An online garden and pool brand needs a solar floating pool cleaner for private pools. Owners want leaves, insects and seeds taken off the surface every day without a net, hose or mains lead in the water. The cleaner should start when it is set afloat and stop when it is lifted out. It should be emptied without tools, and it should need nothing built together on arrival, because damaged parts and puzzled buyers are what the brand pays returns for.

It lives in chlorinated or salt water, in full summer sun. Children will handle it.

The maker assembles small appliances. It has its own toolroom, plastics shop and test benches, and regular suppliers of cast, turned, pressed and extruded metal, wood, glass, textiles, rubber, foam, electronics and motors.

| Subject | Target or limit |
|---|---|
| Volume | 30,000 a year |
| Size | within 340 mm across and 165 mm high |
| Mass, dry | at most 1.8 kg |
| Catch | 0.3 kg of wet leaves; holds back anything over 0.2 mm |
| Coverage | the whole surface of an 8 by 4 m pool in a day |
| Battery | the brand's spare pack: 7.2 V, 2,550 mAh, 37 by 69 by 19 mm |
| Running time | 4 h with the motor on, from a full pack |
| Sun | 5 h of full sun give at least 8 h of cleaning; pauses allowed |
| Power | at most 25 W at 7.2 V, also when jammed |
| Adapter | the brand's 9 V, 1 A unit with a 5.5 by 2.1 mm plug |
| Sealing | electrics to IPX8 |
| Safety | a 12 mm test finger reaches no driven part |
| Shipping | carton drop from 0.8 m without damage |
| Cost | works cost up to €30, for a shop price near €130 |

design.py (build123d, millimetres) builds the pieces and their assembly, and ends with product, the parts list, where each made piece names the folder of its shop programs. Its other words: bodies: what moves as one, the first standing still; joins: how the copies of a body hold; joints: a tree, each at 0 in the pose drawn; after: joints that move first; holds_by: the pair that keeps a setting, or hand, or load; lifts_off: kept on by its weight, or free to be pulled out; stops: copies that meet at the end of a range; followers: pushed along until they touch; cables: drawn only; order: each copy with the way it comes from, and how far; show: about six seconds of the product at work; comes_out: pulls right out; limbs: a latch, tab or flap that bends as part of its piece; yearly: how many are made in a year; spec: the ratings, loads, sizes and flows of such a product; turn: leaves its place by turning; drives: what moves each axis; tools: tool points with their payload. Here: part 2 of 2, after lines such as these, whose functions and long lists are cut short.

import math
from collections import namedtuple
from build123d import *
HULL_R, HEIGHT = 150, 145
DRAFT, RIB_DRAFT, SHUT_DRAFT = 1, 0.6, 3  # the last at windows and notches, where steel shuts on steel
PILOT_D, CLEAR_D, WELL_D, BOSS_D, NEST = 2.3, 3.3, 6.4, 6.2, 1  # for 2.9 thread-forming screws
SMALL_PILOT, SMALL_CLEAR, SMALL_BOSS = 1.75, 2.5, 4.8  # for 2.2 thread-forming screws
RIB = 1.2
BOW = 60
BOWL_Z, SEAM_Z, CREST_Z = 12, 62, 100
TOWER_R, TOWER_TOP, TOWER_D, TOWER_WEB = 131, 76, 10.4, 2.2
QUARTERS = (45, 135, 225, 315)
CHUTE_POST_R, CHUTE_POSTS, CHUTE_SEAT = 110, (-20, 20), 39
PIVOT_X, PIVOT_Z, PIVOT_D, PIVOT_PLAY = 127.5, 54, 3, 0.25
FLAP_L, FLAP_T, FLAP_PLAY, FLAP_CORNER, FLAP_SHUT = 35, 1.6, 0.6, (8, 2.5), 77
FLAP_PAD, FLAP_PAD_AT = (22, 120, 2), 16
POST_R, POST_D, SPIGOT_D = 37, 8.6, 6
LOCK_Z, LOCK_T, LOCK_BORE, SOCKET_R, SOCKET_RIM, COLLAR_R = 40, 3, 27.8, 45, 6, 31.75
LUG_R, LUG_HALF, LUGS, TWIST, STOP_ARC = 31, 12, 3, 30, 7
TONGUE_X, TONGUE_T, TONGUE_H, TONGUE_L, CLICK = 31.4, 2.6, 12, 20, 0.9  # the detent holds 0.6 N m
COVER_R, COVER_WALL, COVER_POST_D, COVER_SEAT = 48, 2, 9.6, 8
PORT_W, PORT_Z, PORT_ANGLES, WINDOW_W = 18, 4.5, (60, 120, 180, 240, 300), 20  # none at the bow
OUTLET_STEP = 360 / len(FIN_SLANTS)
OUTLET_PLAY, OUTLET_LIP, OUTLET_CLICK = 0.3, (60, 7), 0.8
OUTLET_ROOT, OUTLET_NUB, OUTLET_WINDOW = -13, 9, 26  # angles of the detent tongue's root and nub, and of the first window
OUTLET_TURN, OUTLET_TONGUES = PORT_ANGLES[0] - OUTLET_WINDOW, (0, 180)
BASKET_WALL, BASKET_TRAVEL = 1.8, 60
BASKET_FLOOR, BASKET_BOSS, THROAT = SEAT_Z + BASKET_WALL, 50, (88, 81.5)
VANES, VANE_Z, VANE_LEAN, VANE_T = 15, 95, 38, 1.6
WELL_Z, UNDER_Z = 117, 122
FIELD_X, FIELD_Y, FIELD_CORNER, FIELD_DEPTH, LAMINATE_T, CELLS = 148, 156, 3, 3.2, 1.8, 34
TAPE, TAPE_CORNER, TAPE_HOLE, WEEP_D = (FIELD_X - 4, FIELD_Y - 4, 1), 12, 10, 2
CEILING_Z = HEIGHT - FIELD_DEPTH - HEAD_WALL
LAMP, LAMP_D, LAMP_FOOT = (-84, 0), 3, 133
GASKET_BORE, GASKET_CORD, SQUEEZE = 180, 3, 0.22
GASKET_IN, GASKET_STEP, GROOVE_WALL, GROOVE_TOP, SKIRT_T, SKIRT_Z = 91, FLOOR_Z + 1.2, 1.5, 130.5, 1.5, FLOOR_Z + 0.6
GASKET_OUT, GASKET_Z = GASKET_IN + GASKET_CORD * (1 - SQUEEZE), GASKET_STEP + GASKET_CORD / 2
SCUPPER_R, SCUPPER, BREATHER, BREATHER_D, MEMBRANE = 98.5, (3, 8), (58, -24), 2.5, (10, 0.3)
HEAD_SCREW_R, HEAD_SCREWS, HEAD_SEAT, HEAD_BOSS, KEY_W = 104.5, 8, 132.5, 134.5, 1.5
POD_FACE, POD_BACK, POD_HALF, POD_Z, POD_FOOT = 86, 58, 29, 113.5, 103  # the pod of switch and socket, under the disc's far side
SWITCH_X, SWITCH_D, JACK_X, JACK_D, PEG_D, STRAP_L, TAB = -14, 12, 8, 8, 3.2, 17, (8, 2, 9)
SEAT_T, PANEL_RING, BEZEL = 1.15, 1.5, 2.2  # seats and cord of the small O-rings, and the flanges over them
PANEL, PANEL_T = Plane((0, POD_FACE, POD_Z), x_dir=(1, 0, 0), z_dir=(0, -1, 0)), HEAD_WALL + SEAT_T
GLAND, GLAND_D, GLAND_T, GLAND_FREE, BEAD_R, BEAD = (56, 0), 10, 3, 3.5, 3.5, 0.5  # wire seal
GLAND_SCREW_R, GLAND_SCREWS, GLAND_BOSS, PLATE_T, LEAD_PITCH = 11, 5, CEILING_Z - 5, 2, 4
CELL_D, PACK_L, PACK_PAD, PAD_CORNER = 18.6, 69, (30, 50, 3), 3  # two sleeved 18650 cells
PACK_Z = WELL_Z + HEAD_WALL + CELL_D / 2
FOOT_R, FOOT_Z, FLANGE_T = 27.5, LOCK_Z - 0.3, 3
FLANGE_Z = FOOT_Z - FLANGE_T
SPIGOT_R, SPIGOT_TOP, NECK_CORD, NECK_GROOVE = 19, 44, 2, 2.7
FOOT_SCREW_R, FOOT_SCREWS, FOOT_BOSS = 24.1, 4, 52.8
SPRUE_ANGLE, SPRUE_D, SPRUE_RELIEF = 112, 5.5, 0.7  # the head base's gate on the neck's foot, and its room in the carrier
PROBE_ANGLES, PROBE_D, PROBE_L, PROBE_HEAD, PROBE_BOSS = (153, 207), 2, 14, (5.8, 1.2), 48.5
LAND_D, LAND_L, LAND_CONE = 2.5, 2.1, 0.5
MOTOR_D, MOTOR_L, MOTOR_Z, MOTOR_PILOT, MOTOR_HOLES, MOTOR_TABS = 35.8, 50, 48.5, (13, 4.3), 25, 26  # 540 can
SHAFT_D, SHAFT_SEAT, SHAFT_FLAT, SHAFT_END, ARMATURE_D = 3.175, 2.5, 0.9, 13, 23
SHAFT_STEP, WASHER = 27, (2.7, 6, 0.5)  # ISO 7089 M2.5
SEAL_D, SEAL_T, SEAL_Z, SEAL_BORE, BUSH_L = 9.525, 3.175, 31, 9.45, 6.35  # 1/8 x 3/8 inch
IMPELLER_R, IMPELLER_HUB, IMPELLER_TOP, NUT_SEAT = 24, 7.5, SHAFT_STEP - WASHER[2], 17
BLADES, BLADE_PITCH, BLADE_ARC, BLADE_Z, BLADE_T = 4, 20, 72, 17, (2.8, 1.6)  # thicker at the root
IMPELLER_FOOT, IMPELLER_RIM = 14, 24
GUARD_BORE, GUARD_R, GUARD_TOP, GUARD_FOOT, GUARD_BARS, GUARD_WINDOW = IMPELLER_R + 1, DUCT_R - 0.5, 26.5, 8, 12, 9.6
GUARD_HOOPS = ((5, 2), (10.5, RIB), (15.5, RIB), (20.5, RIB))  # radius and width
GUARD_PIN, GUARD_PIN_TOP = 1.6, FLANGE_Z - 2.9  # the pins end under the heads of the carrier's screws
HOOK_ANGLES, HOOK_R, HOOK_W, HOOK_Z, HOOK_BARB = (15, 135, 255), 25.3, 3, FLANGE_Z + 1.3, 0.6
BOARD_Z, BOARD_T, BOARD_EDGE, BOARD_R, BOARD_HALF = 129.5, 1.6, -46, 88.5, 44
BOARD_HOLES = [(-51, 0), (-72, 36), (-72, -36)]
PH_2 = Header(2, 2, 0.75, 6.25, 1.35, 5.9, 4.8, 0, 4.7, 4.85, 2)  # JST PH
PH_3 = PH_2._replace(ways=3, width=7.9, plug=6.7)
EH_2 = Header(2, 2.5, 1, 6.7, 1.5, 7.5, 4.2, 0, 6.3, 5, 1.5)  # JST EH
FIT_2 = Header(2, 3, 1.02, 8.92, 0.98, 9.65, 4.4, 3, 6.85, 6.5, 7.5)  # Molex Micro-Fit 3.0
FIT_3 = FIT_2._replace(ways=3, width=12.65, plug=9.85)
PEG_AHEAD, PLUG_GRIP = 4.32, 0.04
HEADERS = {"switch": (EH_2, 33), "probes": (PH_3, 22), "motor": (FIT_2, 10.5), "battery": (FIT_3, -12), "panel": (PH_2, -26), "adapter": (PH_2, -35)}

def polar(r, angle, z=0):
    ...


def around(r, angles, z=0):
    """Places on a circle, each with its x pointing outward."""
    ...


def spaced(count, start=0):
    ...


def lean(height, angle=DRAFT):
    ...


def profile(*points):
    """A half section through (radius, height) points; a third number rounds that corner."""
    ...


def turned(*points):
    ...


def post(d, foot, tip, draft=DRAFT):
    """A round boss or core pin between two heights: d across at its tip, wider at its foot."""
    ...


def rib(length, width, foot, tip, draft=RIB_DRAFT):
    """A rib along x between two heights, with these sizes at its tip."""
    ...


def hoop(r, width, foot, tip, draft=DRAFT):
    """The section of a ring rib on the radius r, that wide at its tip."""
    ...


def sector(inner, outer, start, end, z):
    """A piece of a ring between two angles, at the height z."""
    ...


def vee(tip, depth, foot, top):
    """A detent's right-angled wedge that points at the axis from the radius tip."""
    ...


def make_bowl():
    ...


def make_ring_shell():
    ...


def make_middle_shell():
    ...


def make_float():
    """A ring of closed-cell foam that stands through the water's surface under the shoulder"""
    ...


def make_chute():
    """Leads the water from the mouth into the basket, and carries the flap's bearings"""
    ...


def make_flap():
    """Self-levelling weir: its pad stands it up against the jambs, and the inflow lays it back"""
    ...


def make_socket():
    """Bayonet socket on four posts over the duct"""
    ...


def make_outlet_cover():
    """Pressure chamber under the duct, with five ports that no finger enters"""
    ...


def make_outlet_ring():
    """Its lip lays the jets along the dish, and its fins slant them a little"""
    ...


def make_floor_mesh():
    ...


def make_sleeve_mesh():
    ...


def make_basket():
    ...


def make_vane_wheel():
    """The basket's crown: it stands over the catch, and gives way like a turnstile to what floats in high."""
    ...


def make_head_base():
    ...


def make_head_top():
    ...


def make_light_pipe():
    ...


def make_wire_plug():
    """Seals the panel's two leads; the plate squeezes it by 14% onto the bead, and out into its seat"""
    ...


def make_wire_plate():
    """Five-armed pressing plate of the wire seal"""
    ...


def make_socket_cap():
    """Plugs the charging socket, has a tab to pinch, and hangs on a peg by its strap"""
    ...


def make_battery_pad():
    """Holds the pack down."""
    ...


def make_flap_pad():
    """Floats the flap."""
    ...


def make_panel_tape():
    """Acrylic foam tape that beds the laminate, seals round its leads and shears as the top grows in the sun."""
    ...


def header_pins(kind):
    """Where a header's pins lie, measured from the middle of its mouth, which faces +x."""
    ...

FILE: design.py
def make_control_board():
    """Charger, controller and the motor's switch"""
    with BuildPart() as part:
        with BuildSketch():
            Circle(BOARD_R)
            with Locations((BOARD_EDGE, 0)):
                Rectangle(BOARD_R, 2 * BOARD_HALF, align=(Align.MAX, Align.CENTER), mode=Mode.INTERSECT)
            with Locations(BOARD_HOLES):
                Circle(SMALL_CLEAR / 2, mode=Mode.SUBTRACT)
            for kind, y in HEADERS.values():
                with Locations((BOARD_EDGE, y)):
                    with Locations(header_pins(kind)):
                        Circle(kind.drill / 2, mode=Mode.SUBTRACT)
                    if kind.peg:
                        with Locations((PEG_AHEAD - kind.reach, 0)):
                            Circle(kind.peg / 2, mode=Mode.SUBTRACT)
        extrude(amount=BOARD_T)
    return part.part


# ---------------------------------------------------------------- pump


def make_seal_carrier(stock=0):
    """Closes the neck; carries the motor, the shaft's seals and the bayonet's lugs. stock: what the moulding leaves for boring"""
    tower_r, tower_z = SEAL_BORE / 2 + 2, SEAL_Z - 1.6
    with BuildPart() as part:
        with BuildSketch(Plane.XY.offset(FLANGE_Z)):
            Circle(FOOT_R)
            with Locations(around(FOOT_SCREW_R, spaced(FOOT_SCREWS))):
                Circle(CLEAR_D / 2, mode=Mode.SUBTRACT)
            with Locations(around(FOOT_SCREW_R + 2, PROBE_ANGLES)):
                SlotCenterToCenter(4, PROBE_HEAD[0] + 0.4, mode=Mode.SUBTRACT)
        extrude(amount=FLANGE_T)
        for angle in spaced(LUGS, BOW):
            extrude(sector(FOOT_R - 0.5, LUG_R, angle - LUG_HALF, angle + LUG_HALF, FLANGE_Z), FLANGE_T, dir=(0, 0, 1))
        tips = [edge for edge in part.edges().filter_by(Axis.Z) if math.hypot(edge.center().X, edge.center().Y) > LUG_R - 0.1]
        chamfer(tips, CLICK + 0.4)
        with Locations(around(0, spaced(LUGS, BOW))):
            add(vee(LUG_R - CLICK - 0.3, 1.5, FLANGE_Z, FOOT_Z), mode=Mode.SUBTRACT)
        # Notches and ledges for the guard's hooks
        with Locations(around(HOOK_R + 2, HOOK_ANGLES)):
            add(rib(4.2, HOOK_W + 0.4, FOOT_Z, FLANGE_Z), mode=Mode.SUBTRACT)
            add(rib(6, HOOK_W + 0.6, FOOT_Z, HOOK_Z), mode=Mode.SUBTRACT)
        # Relief under the stub of the head base's gate
        with BuildSketch(Plane.XY.offset(FOOT_Z)):
            with Locations(around(FOOT_SCREW_R + 2, [SPRUE_ANGLE])):
                SlotCenterToCenter(4, SPRUE_D + 0.8)
        extrude(amount=-SPRUE_RELIEF, mode=Mode.SUBTRACT)
        # O-ring spigot and seal tower
        revolve(profile((SPIGOT_R - 2.1, FOOT_Z), (SPIGOT_R, FOOT_Z), (SPIGOT_R, FOOT_Z + 3), (SPIGOT_R - 0.5, SPIGOT_TOP), (SPIGOT_R - 2, SPIGOT_TOP)), Axis.Z)
        add(post(2 * tower_r, FOOT_Z, SPIGOT_TOP))
        add(post(2 * tower_r, FLANGE_Z, tower_z))
        # Standoffs, and four ribs that guide the motor's pilot until the bush centres its shaft
        with PolarLocations(MOTOR_PILOT[0] / 2 + 3.15, 4):
            add(rib(6, 1.6, FOOT_Z, MOTOR_Z))
        with GridLocations(MOTOR_HOLES, 0, 2, 1):
            add(post(6.4, FOOT_Z, MOTOR_Z))
            add(post(CLEAR_D - 0.1, MOTOR_Z, FLANGE_Z, RIB_DRAFT), mode=Mode.SUBTRACT)
        revolve(profile((0, tower_z), (3, tower_z), (3, SEAL_Z), (SEAL_BORE / 2 - stock, SEAL_Z),
                        (SEAL_BORE / 2 - stock / 2, SPIGOT_TOP - 0.8 - stock), (SEAL_BORE / 2 + 0.4, SPIGOT_TOP), (0, SPIGOT_TOP)), Axis.Z, mode=Mode.SUBTRACT)
    return part.part


def blade_path():
    return Helix(BLADE_PITCH, BLADE_PITCH * BLADE_ARC / 360, IMPELLER_HUB, center=(0, 0, BLADE_Z), mode=Mode.PRIVATE)


def make_impeller():
    """Axial impeller: counter-clockwise it drives the water down"""
    root, tip = BLADE_T
    with BuildPart() as blade:
        sweep(profile((IMPELLER_HUB - 1, BLADE_Z - root / 2), (IMPELLER_R, BLADE_Z - tip / 2), (IMPELLER_R, BLADE_Z + tip / 2), (IMPELLER_HUB - 1, BLADE_Z + root / 2)), blade_path(), is_frenet=True)
    with BuildPart() as part:
        waist = (IMPELLER_FOOT + IMPELLER_RIM) / 2
        revolve(profile((0, NUT_SEAT), (5.7, NUT_SEAT), (5.8, IMPELLER_FOOT), (IMPELLER_HUB - 0.05, IMPELLER_FOOT), (IMPELLER_HUB, waist), (IMPELLER_HUB - 0.05, IMPELLER_RIM),
                        (5.7, IMPELLER_RIM), (5.6, NUT_SEAT + 2.5), (3.6, NUT_SEAT + 2.5), (3.5, IMPELLER_TOP, 0.5), (0, IMPELLER_TOP)), Axis.Z)
        with PolarLocations(0, BLADES):
            add(blade.part)
        with BuildSketch(Plane.XY.offset(NUT_SEAT)):
            Circle(SHAFT_SEAT / 2 + 0.04)
            with Locations((SHAFT_FLAT + 0.04, 0)):
                Rectangle(SHAFT_D, SHAFT_D, align=(Align.MIN, Align.CENTER), mode=Mode.SUBTRACT)
        extrude(amount=IMPELLER_TOP - NUT_SEAT, mode=Mode.SUBTRACT)
    return part.part


def hook_window():
    """The way up through the guard under a hook's barb; it widens downward on its three free sides."""
    with BuildPart() as part:
        for z in (GUARD_FOOT - 1, HOOK_Z):
            back, free = lean(HOOK_Z - z, RIB_DRAFT), lean(HOOK_Z - z, SHUT_DRAFT)
            with BuildSketch(Plane((HOOK_R + back, 0, z))):
                Rectangle(2.5 + back + free, HOOK_W + 0.4 + 2 * free, align=(Align.MAX, Align.CENTER))
        loft(ruled=True)
    return part.part


def make_guard():
    """The impeller's duct and cage. It comes out with the head, leads it into the hull and is the foot that it stands on"""
    taper, nose = lean(FLANGE_Z - BOWL_Z, RIB_DRAFT), BOWL_Z - GUARD_FOOT
    bar = profile((4, GUARD_FOOT), (GUARD_R - nose - 0.1, GUARD_FOOT), (GUARD_R - 0.1, BOWL_Z), (4, BOWL_Z))
    hook = profile((HOOK_R, FLANGE_Z), (GUARD_R - taper - 0.1, FLANGE_Z), (GUARD_R - taper - 0.1, FOOT_Z - 0.2), (HOOK_R + 0.1, FOOT_Z - 0.2),
                   (HOOK_R - HOOK_BARB, HOOK_Z + 0.3), (HOOK_R - HOOK_BARB, HOOK_Z), (HOOK_R, HOOK_Z))
    with BuildPart() as part:
        # Duct, with inlet windows that no finger enters
        revolve(profile((GUARD_BORE, BOWL_Z), (GUARD_R, BOWL_Z), (GUARD_R - taper, FLANGE_Z), (GUARD_BORE + taper, FLANGE_Z)), Axis.Z)
        with BuildPart(mode=Mode.SUBTRACT):
            with Locations(around(GUARD_BORE + 1, spaced(GUARD_BARS))):
                add(rib(5, GUARD_WINDOW, FOOT_Z, GUARD_TOP))
                add(rib(8, GUARD_PIN, GUARD_TOP - 1, GUARD_PIN_TOP), mode=Mode.SUBTRACT)  # a pin halves each window
            # The bars that carry the hooks widen toward their roots
            with Locations(around(HOOK_R, HOOK_ANGLES)):
                add(rib(8, HOOK_W + 0.3, GUARD_TOP - 1, HOOK_Z, SHUT_DRAFT), mode=Mode.SUBTRACT)
        # Grille, whose bars take the swirl out of the water and slope to a nose
        with BuildPart():
            with Locations(around(GUARD_R / 2, spaced(GUARD_BARS))):
                add(rib(GUARD_R, RIB, BOWL_Z, GUARD_FOOT))
            revolve(bar, Axis.Z, mode=Mode.INTERSECT)
        for r, width in GUARD_HOOPS:
            revolve(hoop(r, width, BOWL_Z, GUARD_FOOT), Axis.Z)
        add(post(10, BOWL_Z, BOWL_Z - 1.6, 0))  # closes the middle under the shaft's end
        with Locations(around(0, HOOK_ANGLES)):
            add(Solid.extrude(hook.face().moved(Pos(0, -HOOK_W / 2)), (0, HOOK_W, 0)))
            add(hook_window(), mode=Mode.SUBTRACT)
    return part.part


def make_electrode():
    """Water sensing pin. Its O-ring passes clear over the knurl onto the land; then the knurl is pressed warm into the neck"""
    head_d, head_t = PROBE_HEAD
    with BuildPart() as part:
        revolve(profile((0, -head_t), (head_d / 2, -head_t, 0.5), (head_d / 2, 0, 0.2), (LAND_D / 2, 0, 0.2), (LAND_D / 2, LAND_L), (PROBE_D / 2, LAND_L + LAND_CONE),
                        (PROBE_D / 2, PROBE_L, 0.4), (0, PROBE_L)), Axis.Z)
    return part.part


# ---------------------------------------------------------------- bought parts


def make_tube(bore, outside, length):
    return turned((bore / 2, 0), (outside / 2, 0), (outside / 2, length), (bore / 2, length))


def make_screw(d, length, tapping=True):
    """Pan head screw with a cross recess."""
    head_r, head_h, point = 0.945 * d, 0.82 * d, 0.8 * d if tapping else 0.12 * d
    with BuildPart() as part:
        revolve(profile((0, -length), (0.1 * d if tapping else 0.38 * d, -length), (d / 2, point - length), (d / 2, 0), (head_r, 0), (head_r, head_h, 0.35 * d), (0, head_h)), Axis.Z)
        with BuildSketch(Plane.XY.offset(head_h)):
            Rectangle(d, d / 5)
            Rectangle(d / 5, d)
        extrude(amount=-d / 2.5, mode=Mode.SUBTRACT)
    return part.part


def make_nut(d, flats, height, collar=0):
    with BuildPart() as part:
        with BuildSketch():
            RegularPolygon(flats / 2, 6, major_radius=False)
        extrude(amount=height - collar)
        if collar:
            add(post(flats - 0.5, height - collar, height, 0))
        add(post(d, 0, height, 0), mode=Mode.SUBTRACT)
    return part.part


def make_o_ring(bore, cord):
    with BuildPart() as part:
        Torus((bore + cord) / 2, cord / 2)
    return part.part


def make_lip_seal():
    """Its open side faces the water, downward."""
    shaft, outside = SHAFT_D / 2, SEAL_D / 2
    return turned((shaft, 0.3), (shaft + 0.8, 0.3), (shaft + 1.2, SEAL_T - 1), (outside - 1, SEAL_T - 1), (outside - 1, 0), (outside, 0), (outside, SEAL_T), (shaft + 0.4, SEAL_T), (shaft, 1))


def make_motor():
    (pilot_d, pilot_l), top = MOTOR_PILOT, MOTOR_Z + MOTOR_L
    with BuildPart() as part:
        revolve(profile((SHAFT_D / 2 + 0.02, MOTOR_Z - pilot_l), (pilot_d / 2, MOTOR_Z - pilot_l, 0.6), (pilot_d / 2, MOTOR_Z), (MOTOR_D / 2, MOTOR_Z, 1.5), (MOTOR_D / 2, top, 0.6),
                        (pilot_d / 2, top), (pilot_d / 2, top + pilot_l, 1), (SHAFT_D / 2 + 0.02, top + pilot_l)), Axis.Z)
        add(post(ARMATURE_D + 1, MOTOR_Z + 6, top - 2, 0), mode=Mode.SUBTRACT)
        with GridLocations(MOTOR_HOLES, 0, 2, 1):
            add(post(3, MOTOR_Z, MOTOR_Z + 5, 0), mode=Mode.SUBTRACT)
        with GridLocations(0, MOTOR_TABS, 1, 2):
            add(rib(3.5, 0.6, top, top + 5, 0))
    return part.part


def make_motor_shaft():
    with BuildPart() as part:
        add(post(SHAFT_D, SHAFT_STEP, MOTOR_Z + MOTOR_L + 5, 0))
        add(post(SHAFT_SEAT, SHAFT_END, SHAFT_STEP, 0))
        add(post(ARMATURE_D, MOTOR_Z + 8, MOTOR_Z + 36, 0))
        add(post(8, MOTOR_Z + 36, MOTOR_Z + MOTOR_L - 2.3, 0))  # commutator
        with Locations((SHAFT_FLAT + 1, 0)):
            add(rib(2, SHAFT_D, SHAFT_END, SHAFT_STEP, 0), mode=Mode.SUBTRACT)
    return part.part


def make_laminate():
    with BuildPart() as part:
        with BuildSketch():
            RectangleRounded(FIELD_X - 1, FIELD_Y - 1, FIELD_CORNER)
        extrude(amount=LAMINATE_T)
        with Locations((0, 0, LAMINATE_T)):
            with GridLocations(0, (FIELD_Y - 1) / CELLS, 1, CELLS - 1):
                Box(FIELD_X - 4, 0.7, 0.4, mode=Mode.SUBTRACT)  # the joints between the cell strips
    return part.part


def make_battery():
    with BuildPart() as part:
        with BuildSketch(Plane.XZ):
            with GridLocations(CELL_D, 0, 2, 1):
                Circle(CELL_D / 2)
            Rectangle(CELL_D, CELL_D - 4)
        extrude(amount=PACK_L / 2, both=True)
        with Locations((2 - CELL_D, HEADERS["battery"][1] - 6, 3.5)):
            Box(5, 12, 5)  # lead-out of the protection board
    return part.part


def make_switch():
    with BuildPart() as part:
        revolve(profile((4.1, -1.5), (SWITCH_D / 2 + BEZEL, -1.5, 0.8), (SWITCH_D / 2 + BEZEL, 0), (SWITCH_D / 2, 0), (SWITCH_D / 2, 8), (5, 8), (5, 12), (0, 12), (0, 3), (4.1, 3)), Axis.Z)
        with GridLocations(LEAD_PITCH, 0, 2, 1):
            add(rib(2, 0.5, 12, 15.5, 0))
    return part.part


def make_switch_button():
    return turned((0, -3), (4, -3, 0.8), (4, 1.5), (0, 1.5))


def make_jack():
    with BuildPart() as part:
        revolve(profile((2.85, -2), (JACK_D / 2 + BEZEL, -2, 0.4), (JACK_D / 2 + BEZEL, 0), (JACK_D / 2, 0), (JACK_D / 2, 9), (0, 9), (0, 2.5), (1, 2.5), (1, 7.5), (2.85, 7.5)), Axis.Z)
        with GridLocations(LEAD_PITCH, 0, 2, 1):
            add(rib(2, 0.5, 9, 13, 0))
    return part.part


def make_header(kind):
    with BuildPart() as part:
        Box(kind.reach + kind.back, kind.width, kind.height, align=(Align.MAX, Align.CENTER, Align.MIN))
        with Locations((0, 0, kind.height / 2)):
            Box(kind.plug_in, kind.plug, kind.height - 1.2, align=(Align.MAX, Align.CENTER, Align.CENTER), mode=Mode.SUBTRACT)
        with Locations((0, 0, kind.height)):
            Box(kind.plug_in, 1.4, 1.4, align=(Align.MAX, Align.CENTER, Align.CENTER), mode=Mode.SUBTRACT)  # keyway
        with Locations(header_pins(kind)):
            add(post(kind.drill - 0.1, 0, -3, 0))
        if kind.peg:
            with Locations((PEG_AHEAD - kind.reach, 0)):
                add(post(kind.peg - 0.1, 0, -3, 0))
    return part.part


def make_plug(kind):
    length = kind.plug_in + kind.plug_out
    with BuildPart() as part:
        with Locations((-kind.plug_in, 0, kind.height / 2)):
            Box(length, kind.plug + PLUG_GRIP, kind.height - 1.2 + PLUG_GRIP, align=(Align.MIN, Align.CENTER, Align.CENTER))
        with Locations((-kind.plug_in, 0, kind.height)):
            Box(length, 1.2, 0.8, align=(Align.MIN, Align.CENTER, Align.MAX))  # key
    return part.part


# ---------------------------------------------------------------- assembly

FLIP, HULL = Rot(180, 0, 0), Rot(0, 0, BOW)
PIVOT, SWITCH, JACK = HULL * Pos(PIVOT_X, 0, PIVOT_Z), PANEL.location * Pos(SWITCH_X), PANEL.location * Pos(JACK_X)
HEADER_Z = BOARD_Z + BOARD_T
CONTACT_Z, CONTACT_L = FOOT_Z + PROBE_L - 4, 9

if __name__ == "__main__":
    screw_short, screw_long = make_screw(2.9, 9.5), make_screw(2.9, 13)
    screw_small, screw_motor = make_screw(2.2, 6.5), make_screw(3, 16, tapping=False)
    electrode, lip_seal = make_electrode(), make_lip_seal()
    probe_ring, contact, washer = make_o_ring(LAND_D, PANEL_RING), make_tube(PROBE_D - PLUG_GRIP, 2.9, CONTACT_L), make_tube(3, 7.5, 1)
    ph_header, ph_plug = make_header(PH_2), make_plug(PH_2)
    mouth = {name: Pos(BOARD_EDGE, y, HEADER_Z) for name, (kind, y) in HEADERS.items()}
    signals = [mouth[name] for name, (kind, y) in HEADERS.items() if kind == PH_2]
    assembly = Compound(children=[
        HULL * make_bowl(),  # Bowl-1
        HULL * make_ring_shell(),  # Ring shell-1
        HULL * make_middle_shell(),  # Middle shell-1
        HULL * make_float(),  # Float-1
        HULL * make_chute(),  # Chute-1
        PIVOT * make_flap(),  # Weir flap-1
        PIVOT * Pos(-FLAP_PAD_AT, 0, -FLAP_T / 2 - FLAP_PAD[2]) * make_flap_pad(),  # Flap pad-1
        HULL * make_socket(),  # Lock socket-1
        HULL * make_outlet_cover(),  # Outlet cover-1
        HULL * Rot(0, 0, OUTLET_TURN) * make_outlet_ring(),  # Outlet ring-1
        *[HULL * place * FLIP * screw_long for place in around(TOWER_R, QUARTERS, TOWER_TOP - TOWER_WEB)],  # Hull screw
        *[HULL * place * FLIP * screw_short for place in around(CHUTE_POST_R, CHUTE_POSTS, CHUTE_SEAT - TOWER_WEB)],  # Chute screw
        *[HULL * place * FLIP * screw_long for place in around(POST_R, QUARTERS, COVER_SEAT)],  # Cover screw
        HULL * make_basket(),  # Basket-1
        HULL * make_floor_mesh(),  # Floor mesh-1
        HULL * make_sleeve_mesh(),  # Sleeve mesh-1
        Location() * make_vane_wheel(),  # Vane wheel-1
        Location() * make_head_base(),  # Head base-1
        Location() * make_head_top(),  # Head top-1
        Pos(0, 0, GASKET_Z) * make_o_ring(GASKET_IN + GASKET_OUT - GASKET_CORD, GASKET_CORD),  # Head O-ring-1
        *[place * FLIP * screw_short for place in around(HEAD_SCREW_R, spaced(HEAD_SCREWS, 22.5), HEAD_SEAT)],  # Head screw
        Pos(*BREATHER, UNDER_Z) * post(MEMBRANE[0], 0, -MEMBRANE[1], 0),  # Vent membrane-1
        Pos(0, 0, HEIGHT - FIELD_DEPTH) * make_panel_tape(),  # Panel tape-1
        Pos(0, 0, HEIGHT - FIELD_DEPTH + TAPE[2]) * make_laminate(),  # Solar laminate-1
        Pos(*LAMP) * make_light_pipe(),  # Light pipe-1
        Pos(*GLAND, CEILING_Z) * make_wire_plug(),  # Wire plug-1
        Pos(*GLAND, GLAND_BOSS) * make_wire_plate(),  # Wire plate-1
        *[Pos(*GLAND) * place * FLIP * screw_small for place in around(GLAND_SCREW_R, spaced(GLAND_SCREWS), GLAND_BOSS - PLATE_T)],  # Plate screw
        Pos(0, 0, PACK_Z) * make_battery(),  # Battery pack-1
        Pos(0, 0, CEILING_Z - PACK_PAD[2]) * make_battery_pad(),  # Battery pad-1
        Pos(0, 0, BOARD_Z) * make_control_board(),  # Control board-1
        *[Pos(*hole, HEADER_Z) * screw_small for hole in BOARD_HOLES],  # Board screw
        *[place * ph_header for place in signals],  # Signal header
        *[place * ph_plug for place in signals],  # Signal plug
        mouth["switch"] * make_header(EH_2),  # Switch header-1
        mouth["switch"] * make_plug(EH_2),  # Switch plug-1
        mouth["probes"] * make_header(PH_3),  # Electrode header-1
        mouth["probes"] * make_plug(PH_3),  # Electrode plug-1
        mouth["motor"] * make_header(FIT_2),  # Motor header-1
        mouth["motor"] * make_plug(FIT_2),  # Motor plug-1
        mouth["battery"] * make_header(FIT_3),  # Battery header-1
        mouth["battery"] * make_plug(FIT_3),  # Battery plug-1
        SWITCH * make_switch(),  # Power switch-1
        SWITCH * make_switch_button(),  # Switch button-1
        SWITCH * Pos(0, 0, SEAT_T / 2) * make_o_ring(SWITCH_D, PANEL_RING),  # Switch O-ring-1
        SWITCH * Pos(0, 0, PANEL_T) * make_nut(SWITCH_D, 14, 2.5),  # Switch nut-1
        JACK * make_jack(),  # Charging socket-1
        JACK * Pos(0, 0, SEAT_T / 2) * make_o_ring(JACK_D, PANEL_RING),  # Socket O-ring-1
        JACK * Pos(0, 0, PANEL_T) * make_nut(JACK_D, 13, 4),  # Socket nut-1
        JACK * make_socket_cap(),  # Socket cap-1
        *[place * electrode for place in around(FOOT_SCREW_R, PROBE_ANGLES, FOOT_Z)],  # Electrode
        *[place * probe_ring for place in around(FOOT_SCREW_R, PROBE_ANGLES, FOOT_Z + 0.9 * PANEL_RING)],  # Electrode O-ring
        *[place * contact for place in around(FOOT_SCREW_R, PROBE_ANGLES, CONTACT_Z)],  # Electrode terminal
        Location() * make_seal_carrier(),  # Seal carrier-1
        Pos(0, 0, FOOT_Z + NECK_GROOVE / 2) * make_o_ring(2 * SPIGOT_R, NECK_CORD),  # Carrier O-ring-1
        *[place * FLIP * screw_long for place in around(FOOT_SCREW_R, spaced(FOOT_SCREWS), FLANGE_Z)],  # Carrier screw
        *[Pos(0, 0, SEAL_Z + k * SEAL_T) * lip_seal for k in range(2)],  # Shaft seal
        Pos(0, 0, SEAL_Z + 2 * SEAL_T) * make_tube(SHAFT_D + 0.04, SEAL_D, BUSH_L),  # Shaft bush-1
        Location() * make_motor(),  # Pump motor-1
        Location() * make_motor_shaft(),  # Motor shaft-1
        *[place * washer for place in around(MOTOR_HOLES / 2, (0, 180), FLANGE_Z - 1)],  # Sealing washer
        *[place * FLIP * screw_motor for place in around(MOTOR_HOLES / 2, (0, 180), FLANGE_Z - 1)],  # Motor screw
        Location() * make_impeller(),  # Impeller-1
        Pos(0, 0, IMPELLER_TOP) * make_tube(*WASHER),  # Impeller washer-1
        Pos(0, 0, NUT_SEAT) * FLIP * make_nut(SHAFT_SEAT, 5, 2.75, 0.75),  # Impeller nut-1
        Location() * make_guard(),  # Impeller guard-1
    ])


def copies(name, count):
    return [f"{name}-{k + 1}" for k in range(count)]


def put(names, way=None, travel=30):
    names = [names] if isinstance(names, str) else names
    return {"put": names, "from": way, "travel": travel} if way else {"put": names}


def lead(d, colour, header, pin, *way):
    """A wire in the head, along (point, direction) pairs to its pin of a plug."""
    kind, y = HEADERS[header]
    plug = ((BOARD_EDGE + kind.plug_out, y + header_pins(kind)[pin][1], HEADER_Z + kind.height / 2), (-1, 0, 0))
    return {"d": d, "finish": f"{colour} plastic", "through": [["head", list(point), list(heading)] for point, heading in (*way, plug)]}


def thread(male, d, pitch, start, end, x=0):
    return {"male": male, "d": d, "pitch": pitch, "from": [x, 0, start], "to": [x, 0, end]}


def tongue_box(angle):
    """Two opposite corners round a tongue of the outlet ring."""
    corners = [Vector(OUTLET_BAND + x, polar(OUTLET_BAND, end)[1], z).rotate(Axis.Z, angle) for x, end, z in ((-3, OUTLET_ROOT + 1, 0), (1.3, OUTLET_NUB + 4.5, BOWL_Z))]
    return [[pick(values) for values in zip(*corners)] for pick in (min, max)]


def made(folder, material, finish):
    return {"folder": folder, "material": material, "finish": finish}


def stainless(name):
    return {"bought": name, "material": "stainless steel 316", "finish": "stainless steel"}


def o_ring(bore, cord, material="rubber EPDM"):
    return {"bought": f"ORING {bore}x{cord}", "material": material, "finish": "black rubber"}


UP, DOWN, LEFT, RIGHT, FRONT, BACK = [0, 0, 1], [0, 0, -1], [-1, 0, 0], [1, 0, 0], [0, -1, 0], [0, 1, 0]
POLES = ((0, -1, "red"), (1, 1, "black"))
MOTOR = "brushed DC motor RS-545, 7.2 V, 25 W at stall, 4 W and 1650 rpm at load, with ball bearings and a long 316 shaft"
PUSH_SWITCH = "latching push switch 12 mm, IP68, 24 V 1 A"
MOTOR_TOP, HEAD_LIFT, BUTTON_TRAVEL = MOTOR_Z + MOTOR_L + 5, 110, 1.5
OUTLET_BAND = COVER_R + OUTLET_PLAY + COVER_WALL / 2
OUTLET_DETENTS = list(zip(("outlet detent", "second outlet detent"), OUTLET_TONGUES))
BOARD_HEADERS = [*copies("Signal header", 2), "Switch header-1", "Electrode header-1", "Motor header-1", "Battery header-1"]
BOARD_PLUGS = [header.replace("header", "plug") for header in BOARD_HEADERS]

product = {
    "name": "Solar pool surface skimmer",
    "yearly": 30000,
    "pieces": {
        "Bowl": made("bowl", "ASA", "#18181b plastic"),
        "Ring shell": made("ring_shell", "ASA", "#3b393d plastic"),
        "Middle shell": made("middle_shell", "ASA", "#4a494c plastic"),
        "Float": made("float", "foam", "black foam"),  # expanded PP beads, 150 g a litre
        "Chute": made("chute", "ASA", "#18181b plastic"),
        "Weir flap": made("weir_flap", "ASA", "#2b2a2b plastic"),
        "Flap pad": made("flap_pad", "foam", "black foam"),
        "Lock socket": made("lock_socket", "ASA", "black plastic"),
        "Outlet cover": made("outlet_cover", "ASA", "black plastic"),
        "Outlet ring": made("outlet_ring", "ASA", "#2f7f80 plastic"),
        "Basket": made("basket", "PP", "#2b2a2b plastic"),
        "Floor mesh": made("floor_mesh", "fabric", "dark grey fabric"),  # woven polyester, 180 micron openings
        "Sleeve mesh": made("sleeve_mesh", "fabric", "dark grey fabric"),
        "Vane wheel": made("vane_wheel", "ASA", "#2f7f80 plastic"),
        "Head base": made("head_base", "ASA", "#39434f plastic"),
        "Head top": made("head_top", "ASA", "#5b5c5f plastic"),
        "Light pipe": made("light_pipe", "PC", "clear"),
        "Wire plug": made("wire_plug", "rubber EPDM", "black rubber"),
        "Wire plate": made("wire_plate", "ASA", "black plastic"),

        "Socket cap": made("socket_cap", "silicone", "black rubber"),
        "Battery pad": made("battery_pad", "foam", "black foam"),
        "Panel tape": made("panel_tape", "foam", "black foam"),
        "Control board": made("control_board", "FR4", "green"),  # conformally coated
        "Seal carrier": made("seal_carrier", "PP-GF30", "black plastic"),
        "Impeller": made("impeller", "PP-GF30", "light grey plastic"),
        "Impeller guard": made("impeller_guard", "ASA", "black plastic"),
        "Electrode": made("electrode", "stainless steel 316", "stainless steel"),
        "Solar laminate": {"bought": "solar panel 9 V 0.44 A 4 W, two strings of 17 cells laminated on glass-epoxy", "material": "FR4", "finish": "#4c5058 plastic", "grams": 90},
        "Battery pack": {"bought": "Li-ion battery pack 2S 18650, 7.2 V 2550 mAh, with protection board and NTC thermistor", "finish": "blue plastic", "grams": 105},
        "Pump motor": {"bought": MOTOR, "material": "steel DC01", "finish": "zinc steel", "grams": 100,
                       "threads": [thread(False, 3, 0.5, MOTOR_Z, MOTOR_Z + 5, side * MOTOR_HOLES / 2) for side in (-1, 1)]},
        "Motor shaft": {"bought": MOTOR, "material": "stainless steel 316", "finish": "stainless steel", "grams": 60, "threads": [thread(True, SHAFT_SEAT, 0.45, NUT_SEAT + 1.5, SHAFT_END)]},
        "Shaft seal": {"bought": "rotary shaft lip seal 1/8 x 3/8 x 1/8 inch, FKM", "material": "rubber FKM", "finish": "brown rubber"},
        "Shaft bush": {"bought": "sintered bronze bush 1/8 x 3/8 x 1/4 inch", "material": "sintered bronze", "finish": "bronze"},
        "Sealing washer": {"bought": "bonded sealing washer M3, A4 with EPDM", "material": "stainless steel 316", "finish": "stainless steel"},
        "Vent membrane": {"bought": "self-adhesive ePTFE vent membrane 10 mm, IP68", "material": "fabric", "finish": "dark grey fabric"},
        "Power switch": {"bought": PUSH_SWITCH, "material": "stainless steel 316", "finish": "stainless steel", "grams": 6, "threads": [thread(True, SWITCH_D, 0.75, 0, 8)]},
        "Switch button": {"bought": PUSH_SWITCH, "material": "stainless steel 316", "finish": "stainless steel", "grams": 1},
        "Switch nut": {**stainless("panel nut M12 x 0.75, 14 across flats"), "threads": [thread(False, SWITCH_D, 0.75, 0, 2.5)]},
        "Charging socket": {"bought": "sealed DC socket 5.5 x 2.1, IP68, 24 V 3 A", "material": "brass C360", "finish": "nickel", "grams": 4, "threads": [thread(True, JACK_D, 1, 0, 9)]},
        "Socket nut": stainless("ISO4035 M8x1"),
        "Signal header": {"bought": "JST PH header S2B-PH-K, 2 A", "material": "PA6", "finish": "white plastic"},
        "Signal plug": {"bought": "JST PH plug PHR-2, 2 A", "material": "PA6", "finish": "white plastic"},
        "Switch header": {"bought": "JST EH header S2B-EH, 3 A", "material": "PA6", "finish": "white plastic"},
        "Switch plug": {"bought": "JST EH plug EHR-2, 3 A", "material": "PA6", "finish": "white plastic"},
        "Electrode header": {"bought": "JST PH header S3B-PH-K, 2 A", "material": "PA6", "finish": "white plastic"},
        "Electrode plug": {"bought": "JST PH plug PHR-3, 2 A", "material": "PA6", "finish": "white plastic"},  # its middle way stays empty
        "Motor header": {"bought": "Micro-Fit 3.0 header 43650-0200, 8 A", "material": "PA6", "finish": "black plastic"},
        "Motor plug": {"bought": "Micro-Fit 3.0 plug 43645-0200, 8 A", "material": "PA6", "finish": "black plastic"},
        "Battery header": {"bought": "Micro-Fit 3.0 header 43650-0300, 8 A", "material": "PA6", "finish": "black plastic"},
        "Battery plug": {"bought": "Micro-Fit 3.0 plug 43645-0300, 8 A", "material": "PA6", "finish": "black plastic"},
        "Electrode terminal": {"bought": "crimp receptacle terminal for a 2 mm pin", "material": "brass C260", "finish": "tin"},
        "Head O-ring": o_ring(GASKET_BORE, GASKET_CORD, "silicone"),
        "Carrier O-ring": o_ring(2 * SPIGOT_R, NECK_CORD),
        "Switch O-ring": o_ring(SWITCH_D, PANEL_RING),
        "Socket O-ring": o_ring(JACK_D, PANEL_RING),
        "Electrode O-ring": o_ring(LAND_D, PANEL_RING),
        "Hull screw": stainless("TAPPING 2.9x13"),
        "Chute screw": stainless("TAPPING 2.9x9.5"),
        "Head screw": stainless("TAPPING 2.9x9.5"),
        "Cover screw": stainless("TAPPING 2.9x13"),
        "Carrier screw": stainless("TAPPING 2.9x13"),
        "Board screw": stainless("TAPPING 2.2x6.5"),
        "Plate screw": stainless("TAPPING 2.2x6.5"),
        "Motor screw": stainless("ISO7045 M3x16"),  # set with thread locker
        "Impeller washer": stainless("ISO7089 M2.5"),
        "Impeller nut": stainless("ISO10511 M2.5"),
    },
    "bodies": {
        "hull": ["Bowl-1"],
        "outlet ring": ["Outlet ring-1"],
        "flap": ["Weir flap-1", "Flap pad-1"],
        "basket": ["Basket-1", "Floor mesh-1", "Sleeve mesh-1"],
        "vane wheel": ["Vane wheel-1"],
        "head": ["Head base-1", "Head top-1", "Head O-ring-1", *copies("Head screw", HEAD_SCREWS), "Vent membrane-1", "Panel tape-1", "Solar laminate-1", "Light pipe-1",
                 "Wire plug-1", "Wire plate-1", *copies("Plate screw", GLAND_SCREWS), "Battery pack-1", "Battery pad-1",
                 "Control board-1", *copies("Board screw", 3), *BOARD_HEADERS, *BOARD_PLUGS,
                 "Power switch-1", "Switch O-ring-1", "Switch nut-1", "Charging socket-1", "Socket O-ring-1", "Socket nut-1", "Socket cap-1",
                 *copies("Electrode", 2), *copies("Electrode O-ring", 2), *copies("Electrode terminal", 2),
                 "Seal carrier-1", "Carrier O-ring-1", *copies("Carrier screw", FOOT_SCREWS), *copies("Shaft seal", 2), "Shaft bush-1",
                 "Pump motor-1", *copies("Sealing washer", 2), *copies("Motor screw", 2), "Impeller guard-1"],
        "rotor": ["Motor shaft-1", "Impeller washer-1", "Impeller-1", "Impeller nut-1"],
        "button": ["Switch button-1"],
    },
    "joins": [
        ["Middle shell-1", "Ring shell-1", "snap"],
        ["Floor mesh-1", "Basket-1", "overmould"],
        ["Sleeve mesh-1", "Basket-1", "overmould"],
        ["Flap pad-1", "Weir flap-1", "glue"],
        ["Panel tape-1", "Head top-1", "glue"],
        ["Solar laminate-1", "Panel tape-1", "glue"],
        ["Vent membrane-1", "Head base-1", "glue"],
        ["Impeller guard-1", "Seal carrier-1", "snap"],
        ["Light pipe-1", "Head top-1", "glue"],
        ["Battery pad-1", "Head top-1", "glue"],
        ["Socket cap-1", "Charging socket-1", "press"],
        ["Shaft bush-1", "Seal carrier-1", "press"],
        *[[seal, "Seal carrier-1", "press"] for seal in copies("Shaft seal", 2)],
        *[[pin, "Head base-1", "press"] for pin in copies("Electrode", 2)],
        *[[terminal, pin, "press"] for terminal, pin in zip(copies("Electrode terminal", 2), copies("Electrode", 2))],
        *[[header, "Control board-1", "solder"] for header in BOARD_HEADERS],
        # The JST plugs hold by friction; the motor's and the battery's also have a latch
        *[[plug, header, "press"] for plug, header in zip(BOARD_PLUGS, BOARD_HEADERS)],
    ],
    "joints": [
        # Lugs and detent hold the locked head; once it is twisted free, only the hand that lifts it holds it up
        {"name": "head lock", "type": "turn-slide", "on": "hull", "moves": "head", "at": [0, 0, LOCK_Z], "axis": UP,
         "range": {"turn": [0, TWIST], "slide": [0, HEAD_LIFT]}, "after": {"head lock.turn": TWIST}, "comes_out": True, "holds_by": ["Lock socket-1", "Seal carrier-1"]},
        {"name": "impeller", "type": "hinge", "on": "head", "moves": "rotor", "at": [0, 0, MOTOR_Z], "axis": UP},
        # Afloat the flap stands shut, and the inflow lays it back; on land it lies open on its rests
        {"name": "weir", "type": "hinge", "on": "hull", "moves": "flap", "at": list(PIVOT.position), "axis": list(polar(1, BOW + 90)), "range": [0, FLAP_SHUT], "holds_by": "load"},
        # Weight and suction keep the basket on its seat; it lifts out once the head is off
        {"name": "basket", "type": "slide", "on": "hull", "moves": "basket", "at": [0, 0, BASKET_FLOOR], "axis": UP, "range": [0, BASKET_TRAVEL],
         "after": {"head lock.slide": HEAD_LIFT}, "comes_out": True, "holds_by": "hand"},
        # Leaves turn the wheel as they push in; it lifts off once the head is out
        {"name": "vanes", "type": "hinge", "on": "basket", "moves": "vane wheel", "at": [0, 0, VANE_Z], "axis": UP, "holds_by": "load", "lifts_off": True},
        {"name": "outlet", "type": "hinge", "on": "hull", "moves": "outlet ring", "at": [0, 0, PORT_Z], "axis": UP, "holds_by": ["Outlet ring-1", "Outlet cover-1"]},
        {"name": "button", "type": "slide", "on": "head", "moves": "button", "at": list(SWITCH.position), "axis": FRONT, "range": [0, BUTTON_TRAVEL], "holds_by": ["Switch button-1", "Power switch-1"]},
    ],
    "stops": [
        {"joint": "weir", "at": 0, "between": ["Weir flap-1", "Chute-1"]},
        {"joint": "weir", "at": FLAP_SHUT, "between": ["Weir flap-1", "Ring shell-1"]},
        {"joint": "basket", "at": 0, "between": ["Basket-1", "Middle shell-1"]},
        {"joint": "head lock.turn", "at": 0, "between": ["Seal carrier-1", "Lock socket-1"]},
        {"joint": "head lock.turn", "at": TWIST, "between": ["Seal carrier-1", "Lock socket-1"]},
    ],
    "limbs": [
        {"name": "lock detent", "of": "Lock socket-1", "box": [[LUG_R - 1, -3, LOCK_Z - TONGUE_H - 1], [TONGUE_X + TONGUE_T + 0.2, TONGUE_L - 0.5, LOCK_Z]],
         "at": list((HULL * Pos(TONGUE_X + TONGUE_T / 2, TONGUE_L - 0.5, LOCK_Z - TONGUE_H / 2)).position), "axis": UP, "range": [0, 3.5]},
        *[{"name": name, "of": "Outlet ring-1", "box": tongue_box(angle),
           "at": list(polar(OUTLET_BAND, BOW + OUTLET_TURN + angle + OUTLET_ROOT + 1, BOWL_Z / 2)), "axis": DOWN, "range": [0, 3.2]} for name, angle in OUTLET_DETENTS],
    ],
    "followers": [
        {"joint": "lock detent", "between": ["lock detent", "Seal carrier-1"], "toward": -1},
        *[{"joint": name, "between": [name, "Outlet cover-1"], "toward": -1} for name, angle in OUTLET_DETENTS],
    ],
    # The motor (35 mN m an amp, 2.1 ohm) turns the impeller directly and one way: 19 mN m at 1650 rpm, 0.56 A, 4 W, of which 1 W is heat, for 30 litres a minute.
    # It runs 30 s and rests 60 s, a mean of 0.19 A against the panel's 0.44 A.
    # The hull floats level with the water at 84, 16 under the crest, and has 300 g in reserve; while it pumps it rises 3 and its bow 1.5 degrees.
    # The jets push it mouth first with 0.1 N; it runs a metre or two at 0.09 m/s, veers to the side that is set, and starts the next run on a new heading.
    "drives": [{"joint": "impeller", "by": ["Pump motor-1", "Motor shaft-1"], "rated": 0.019, "peak": 0.1, "speed": 1650 * 6, "brake": False}],
    "tools": [{"on": "Basket-1", "at": [0, 0, BASKET_FLOOR], "payload_kg": 0.3}],  # a litre of wet leaves, estimated
    # Rails
    #   VIN    8.6 V, 1 A    panel (9 V 0.44 A, BT2) or adapter (9 V 1 A, J4), each through a Schottky diode, to the charger U1 and its transistor Q2
    #   VBAT   7.2 V, 0.6 A  pack (BT1) through the 5 A fuse F1, 4 A on a full pack with the motor stalled; U1 charges it at 0.9 A and reads its thermistor on the third wire
    #   +5V    5 V, 20 mA    regulator U2, fed from VBAT through the power switch (J1)
    # Loads and inputs
    #   Pump motor    low-side switch Q1 with the flyback diode D5 and a shunt that U4 reads at 1 V an amp, J3, two 20 AWG leads up the neck; no brake, no encoder
    #   Electrodes    two pins of the controller U3, pulsed with alternating polarity, the outer ways of J2, two 26 AWG leads up the neck
    #   Power switch  J1, two 26 AWG leads; when it is open, controller and gate drive are dead and the motor stops
    "cables": [
        lead(1.8, "black", "motor", 1, ((0, MOTOR_TABS / 2, MOTOR_TOP), UP), ((-11, 13, 112), LEFT), ((-23, 12, 123), UP)),
        lead(1.8, "red", "motor", 0, ((0, -MOTOR_TABS / 2, MOTOR_TOP), UP), ((-10, -2, 113), (-1, 1, 0)), ((-23, 8, 123), UP)),
        lead(1.1, "yellow", "probes", 2, (polar(FOOT_SCREW_R, PROBE_ANGLES[0], CONTACT_Z + CONTACT_L), UP), ((-18, 20, 100), UP), ((-21, 19, 122), (-0.3, 0.2, 1))),
        lead(1.1, "yellow", "probes", 0, (polar(FOOT_SCREW_R, PROBE_ANGLES[1], CONTACT_Z + CONTACT_L), UP), ((-25, 3, 90), (0, 0.6, 1)), ((-23, 16, 121), (-0.2, 0.2, 1))),
        *[lead(d, colour, "battery", pin, ((-0.5 - CELL_D, HEADERS["battery"][1] - 9 + 3 * pin, PACK_Z + 3.5), LEFT))
          for pin, (d, colour) in enumerate(((1.1, "white"), (1.8, "black"), (1.8, "red")))],
        *[lead(1.5, colour, "panel", pin, ((GLAND[0] - side * LEAD_PITCH / 2, 0, HEIGHT - FIELD_DEPTH + TAPE[2]), DOWN), ((GLAND[0] - side * LEAD_PITCH / 2, 0, GLAND_BOSS - PLATE_T), DOWN),
               ((GLAND[0] - side * LEAD_PITCH / 2, -7, 127.5), (0, -1, 0)), ((38 - side, -34 + side, 131), (-1, -1, 0)), ((0, -44 + side, 133), LEFT)) for pin, side, colour in POLES],
        *[lead(1.5, colour, "adapter", pin, ((JACK_X - side * LEAD_PITCH / 2, POD_FACE - 13, POD_Z), FRONT), ((JACK_X - side * LEAD_PITCH / 2, POD_BACK + 7, UNDER_Z), UP),
               ((20 - side, 50 - side, 133), (1, -1, 0)), ((29 - side, 25, 134), FRONT), ((29 - side, -30, 134.5), FRONT), ((0, -54 + side, 133), LEFT)) for pin, side, colour in POLES],
        *[lead(1.1, "blue", "switch", pin, ((SWITCH_X - side * LEAD_PITCH / 2, POD_FACE - 15.5, POD_Z), FRONT), ((SWITCH_X - side * LEAD_PITCH / 2, POD_BACK + 6, UNDER_Z), UP),
               ((-22 - side, 50, 132), (-0.5, -1, 0))) for pin, side, colour in POLES],
    ],
    "order": [
        put("Bowl-1"),
        put("Lock socket-1", UP, 70),
        {"group": "outlet", "steps": [put("Outlet cover-1"), put("Outlet ring-1", UP, 15)]},
        put("@outlet", DOWN, 15),
        put(copies("Cover screw", 4), DOWN),
        put("Float-1", UP, 60),
        put("Chute-1", UP, 60),
        put(copies("Chute screw", 2), DOWN),
        {"group": "weir", "steps": [put("Weir flap-1"), put("Flap pad-1", DOWN, 10)]},
        put("@weir", UP, 50),
        {"group": "ring", "steps": [put("Ring shell-1"), put("Middle shell-1", UP, 80)]},
        put("@ring", UP, 80),
        put(copies("Hull screw", 4), DOWN, 50),
        {"group": "basket", "steps": [put("Floor mesh-1"), put("Sleeve mesh-1", UP), put("Basket-1", UP, 60)]},
        put("@basket", UP, 70),
        put("Vane wheel-1", UP, 20),
        {"group": "lid", "steps": [
            put("Head top-1"), put("Panel tape-1", UP, 10), put("Solar laminate-1", UP, 10), put("Light pipe-1", DOWN, 20), put("Battery pad-1", DOWN, 20),
            put("Wire plug-1", DOWN, 20), put("Wire plate-1", DOWN, 20), put(copies("Plate screw", GLAND_SCREWS), DOWN)]},
        {"group": "pump", "steps": [
            put("Seal carrier-1"), put("Shaft seal-1", UP, 20), put("Shaft seal-2", UP, 20), put("Shaft bush-1", UP, 20),
            put(["Pump motor-1", "Motor shaft-1"], UP, 45), put(copies("Sealing washer", 2), DOWN), put(copies("Motor screw", 2), DOWN), put("Carrier O-ring-1", UP, 70)]},
        {"group": "board", "steps": [put("Control board-1"), put(BOARD_HEADERS, UP, 10)]},
        *[{"group": f"probe {k}", "steps": [put(f"Electrode-{k}"), put(f"Electrode O-ring-{k}", UP, 20)]} for k in (1, 2)],
        {"group": "head", "steps": [
            put("Head base-1"),
            put("@probe 1", DOWN, 20), put("@probe 2", DOWN, 20), put(copies("Electrode terminal", 2), UP, 100),
            put(["Switch O-ring-1", "Socket O-ring-1"], BACK, 30), put(["Power switch-1", "Switch button-1"], BACK, 45), put("Charging socket-1", BACK, 45),
            {"put": ["Switch nut-1", "Socket nut-1"], "path": [[0, -7, 0], [0, -6, 2], [0, 0, 35]]},
            put("@pump", DOWN, 70), put(copies("Carrier screw", FOOT_SCREWS), DOWN),
            put("Impeller washer-1", DOWN, 20), put("Impeller-1", DOWN, 20), put("Impeller nut-1", DOWN, 10), put("Impeller guard-1", DOWN),
            put("@board", UP, 20), put(copies("Board screw", 3), UP, 20), put("Battery pack-1", UP),
            put(BOARD_PLUGS, RIGHT, 8),
            put("Head O-ring-1", UP, 20), put("@lid", UP), put(copies("Head screw", HEAD_SCREWS), DOWN), put("Vent membrane-1", DOWN, 10), put("Socket cap-1", BACK, 30)]},
        {**put("@head", UP, HEAD_LIFT), "turn": {"at": [0, 0, LOCK_Z], "axis": UP, "angle": TWIST}},
    ],
    "show": [
        {"move": {"button": BUTTON_TRAVEL, "outlet": OUTLET_STEP, "weir": FLAP_SHUT}, "seconds": 0.6},
        {"light": True, "move": {"button": 0, "weir": 12, "impeller": 720}, "seconds": 0.8},
        {"move": {"impeller": 3600, "vanes": 96}, "seconds": 1.8, "steady": True},
        {"move": {"impeller": 3960, "weir": FLAP_SHUT}, "seconds": 0.6},
        {"move": {"head lock.turn": TWIST}, "seconds": 0.5},
        {"move": {"head lock.slide": HEAD_LIFT}, "seconds": 1},
        {"move": {"basket": BASKET_TRAVEL}, "seconds": 0.7},
    ],
    "spec": {
        # The head is IPX8, with no dust rating; the hours are those of pumping, or 12 with the rests between
        "size": [2 * HULL_R, 2 * HULL_R, HEIGHT], "grams": 1500, "volts": 7.2, "watts": 25, "ip": 68, "run_hours": 4,
        "flows": [{"of": "water", "in": list(polar(PIVOT_X + 6, BOW, 70)), "out": list(polar(COVER_R + 1, BOW + 180, 8))}],
    },
}
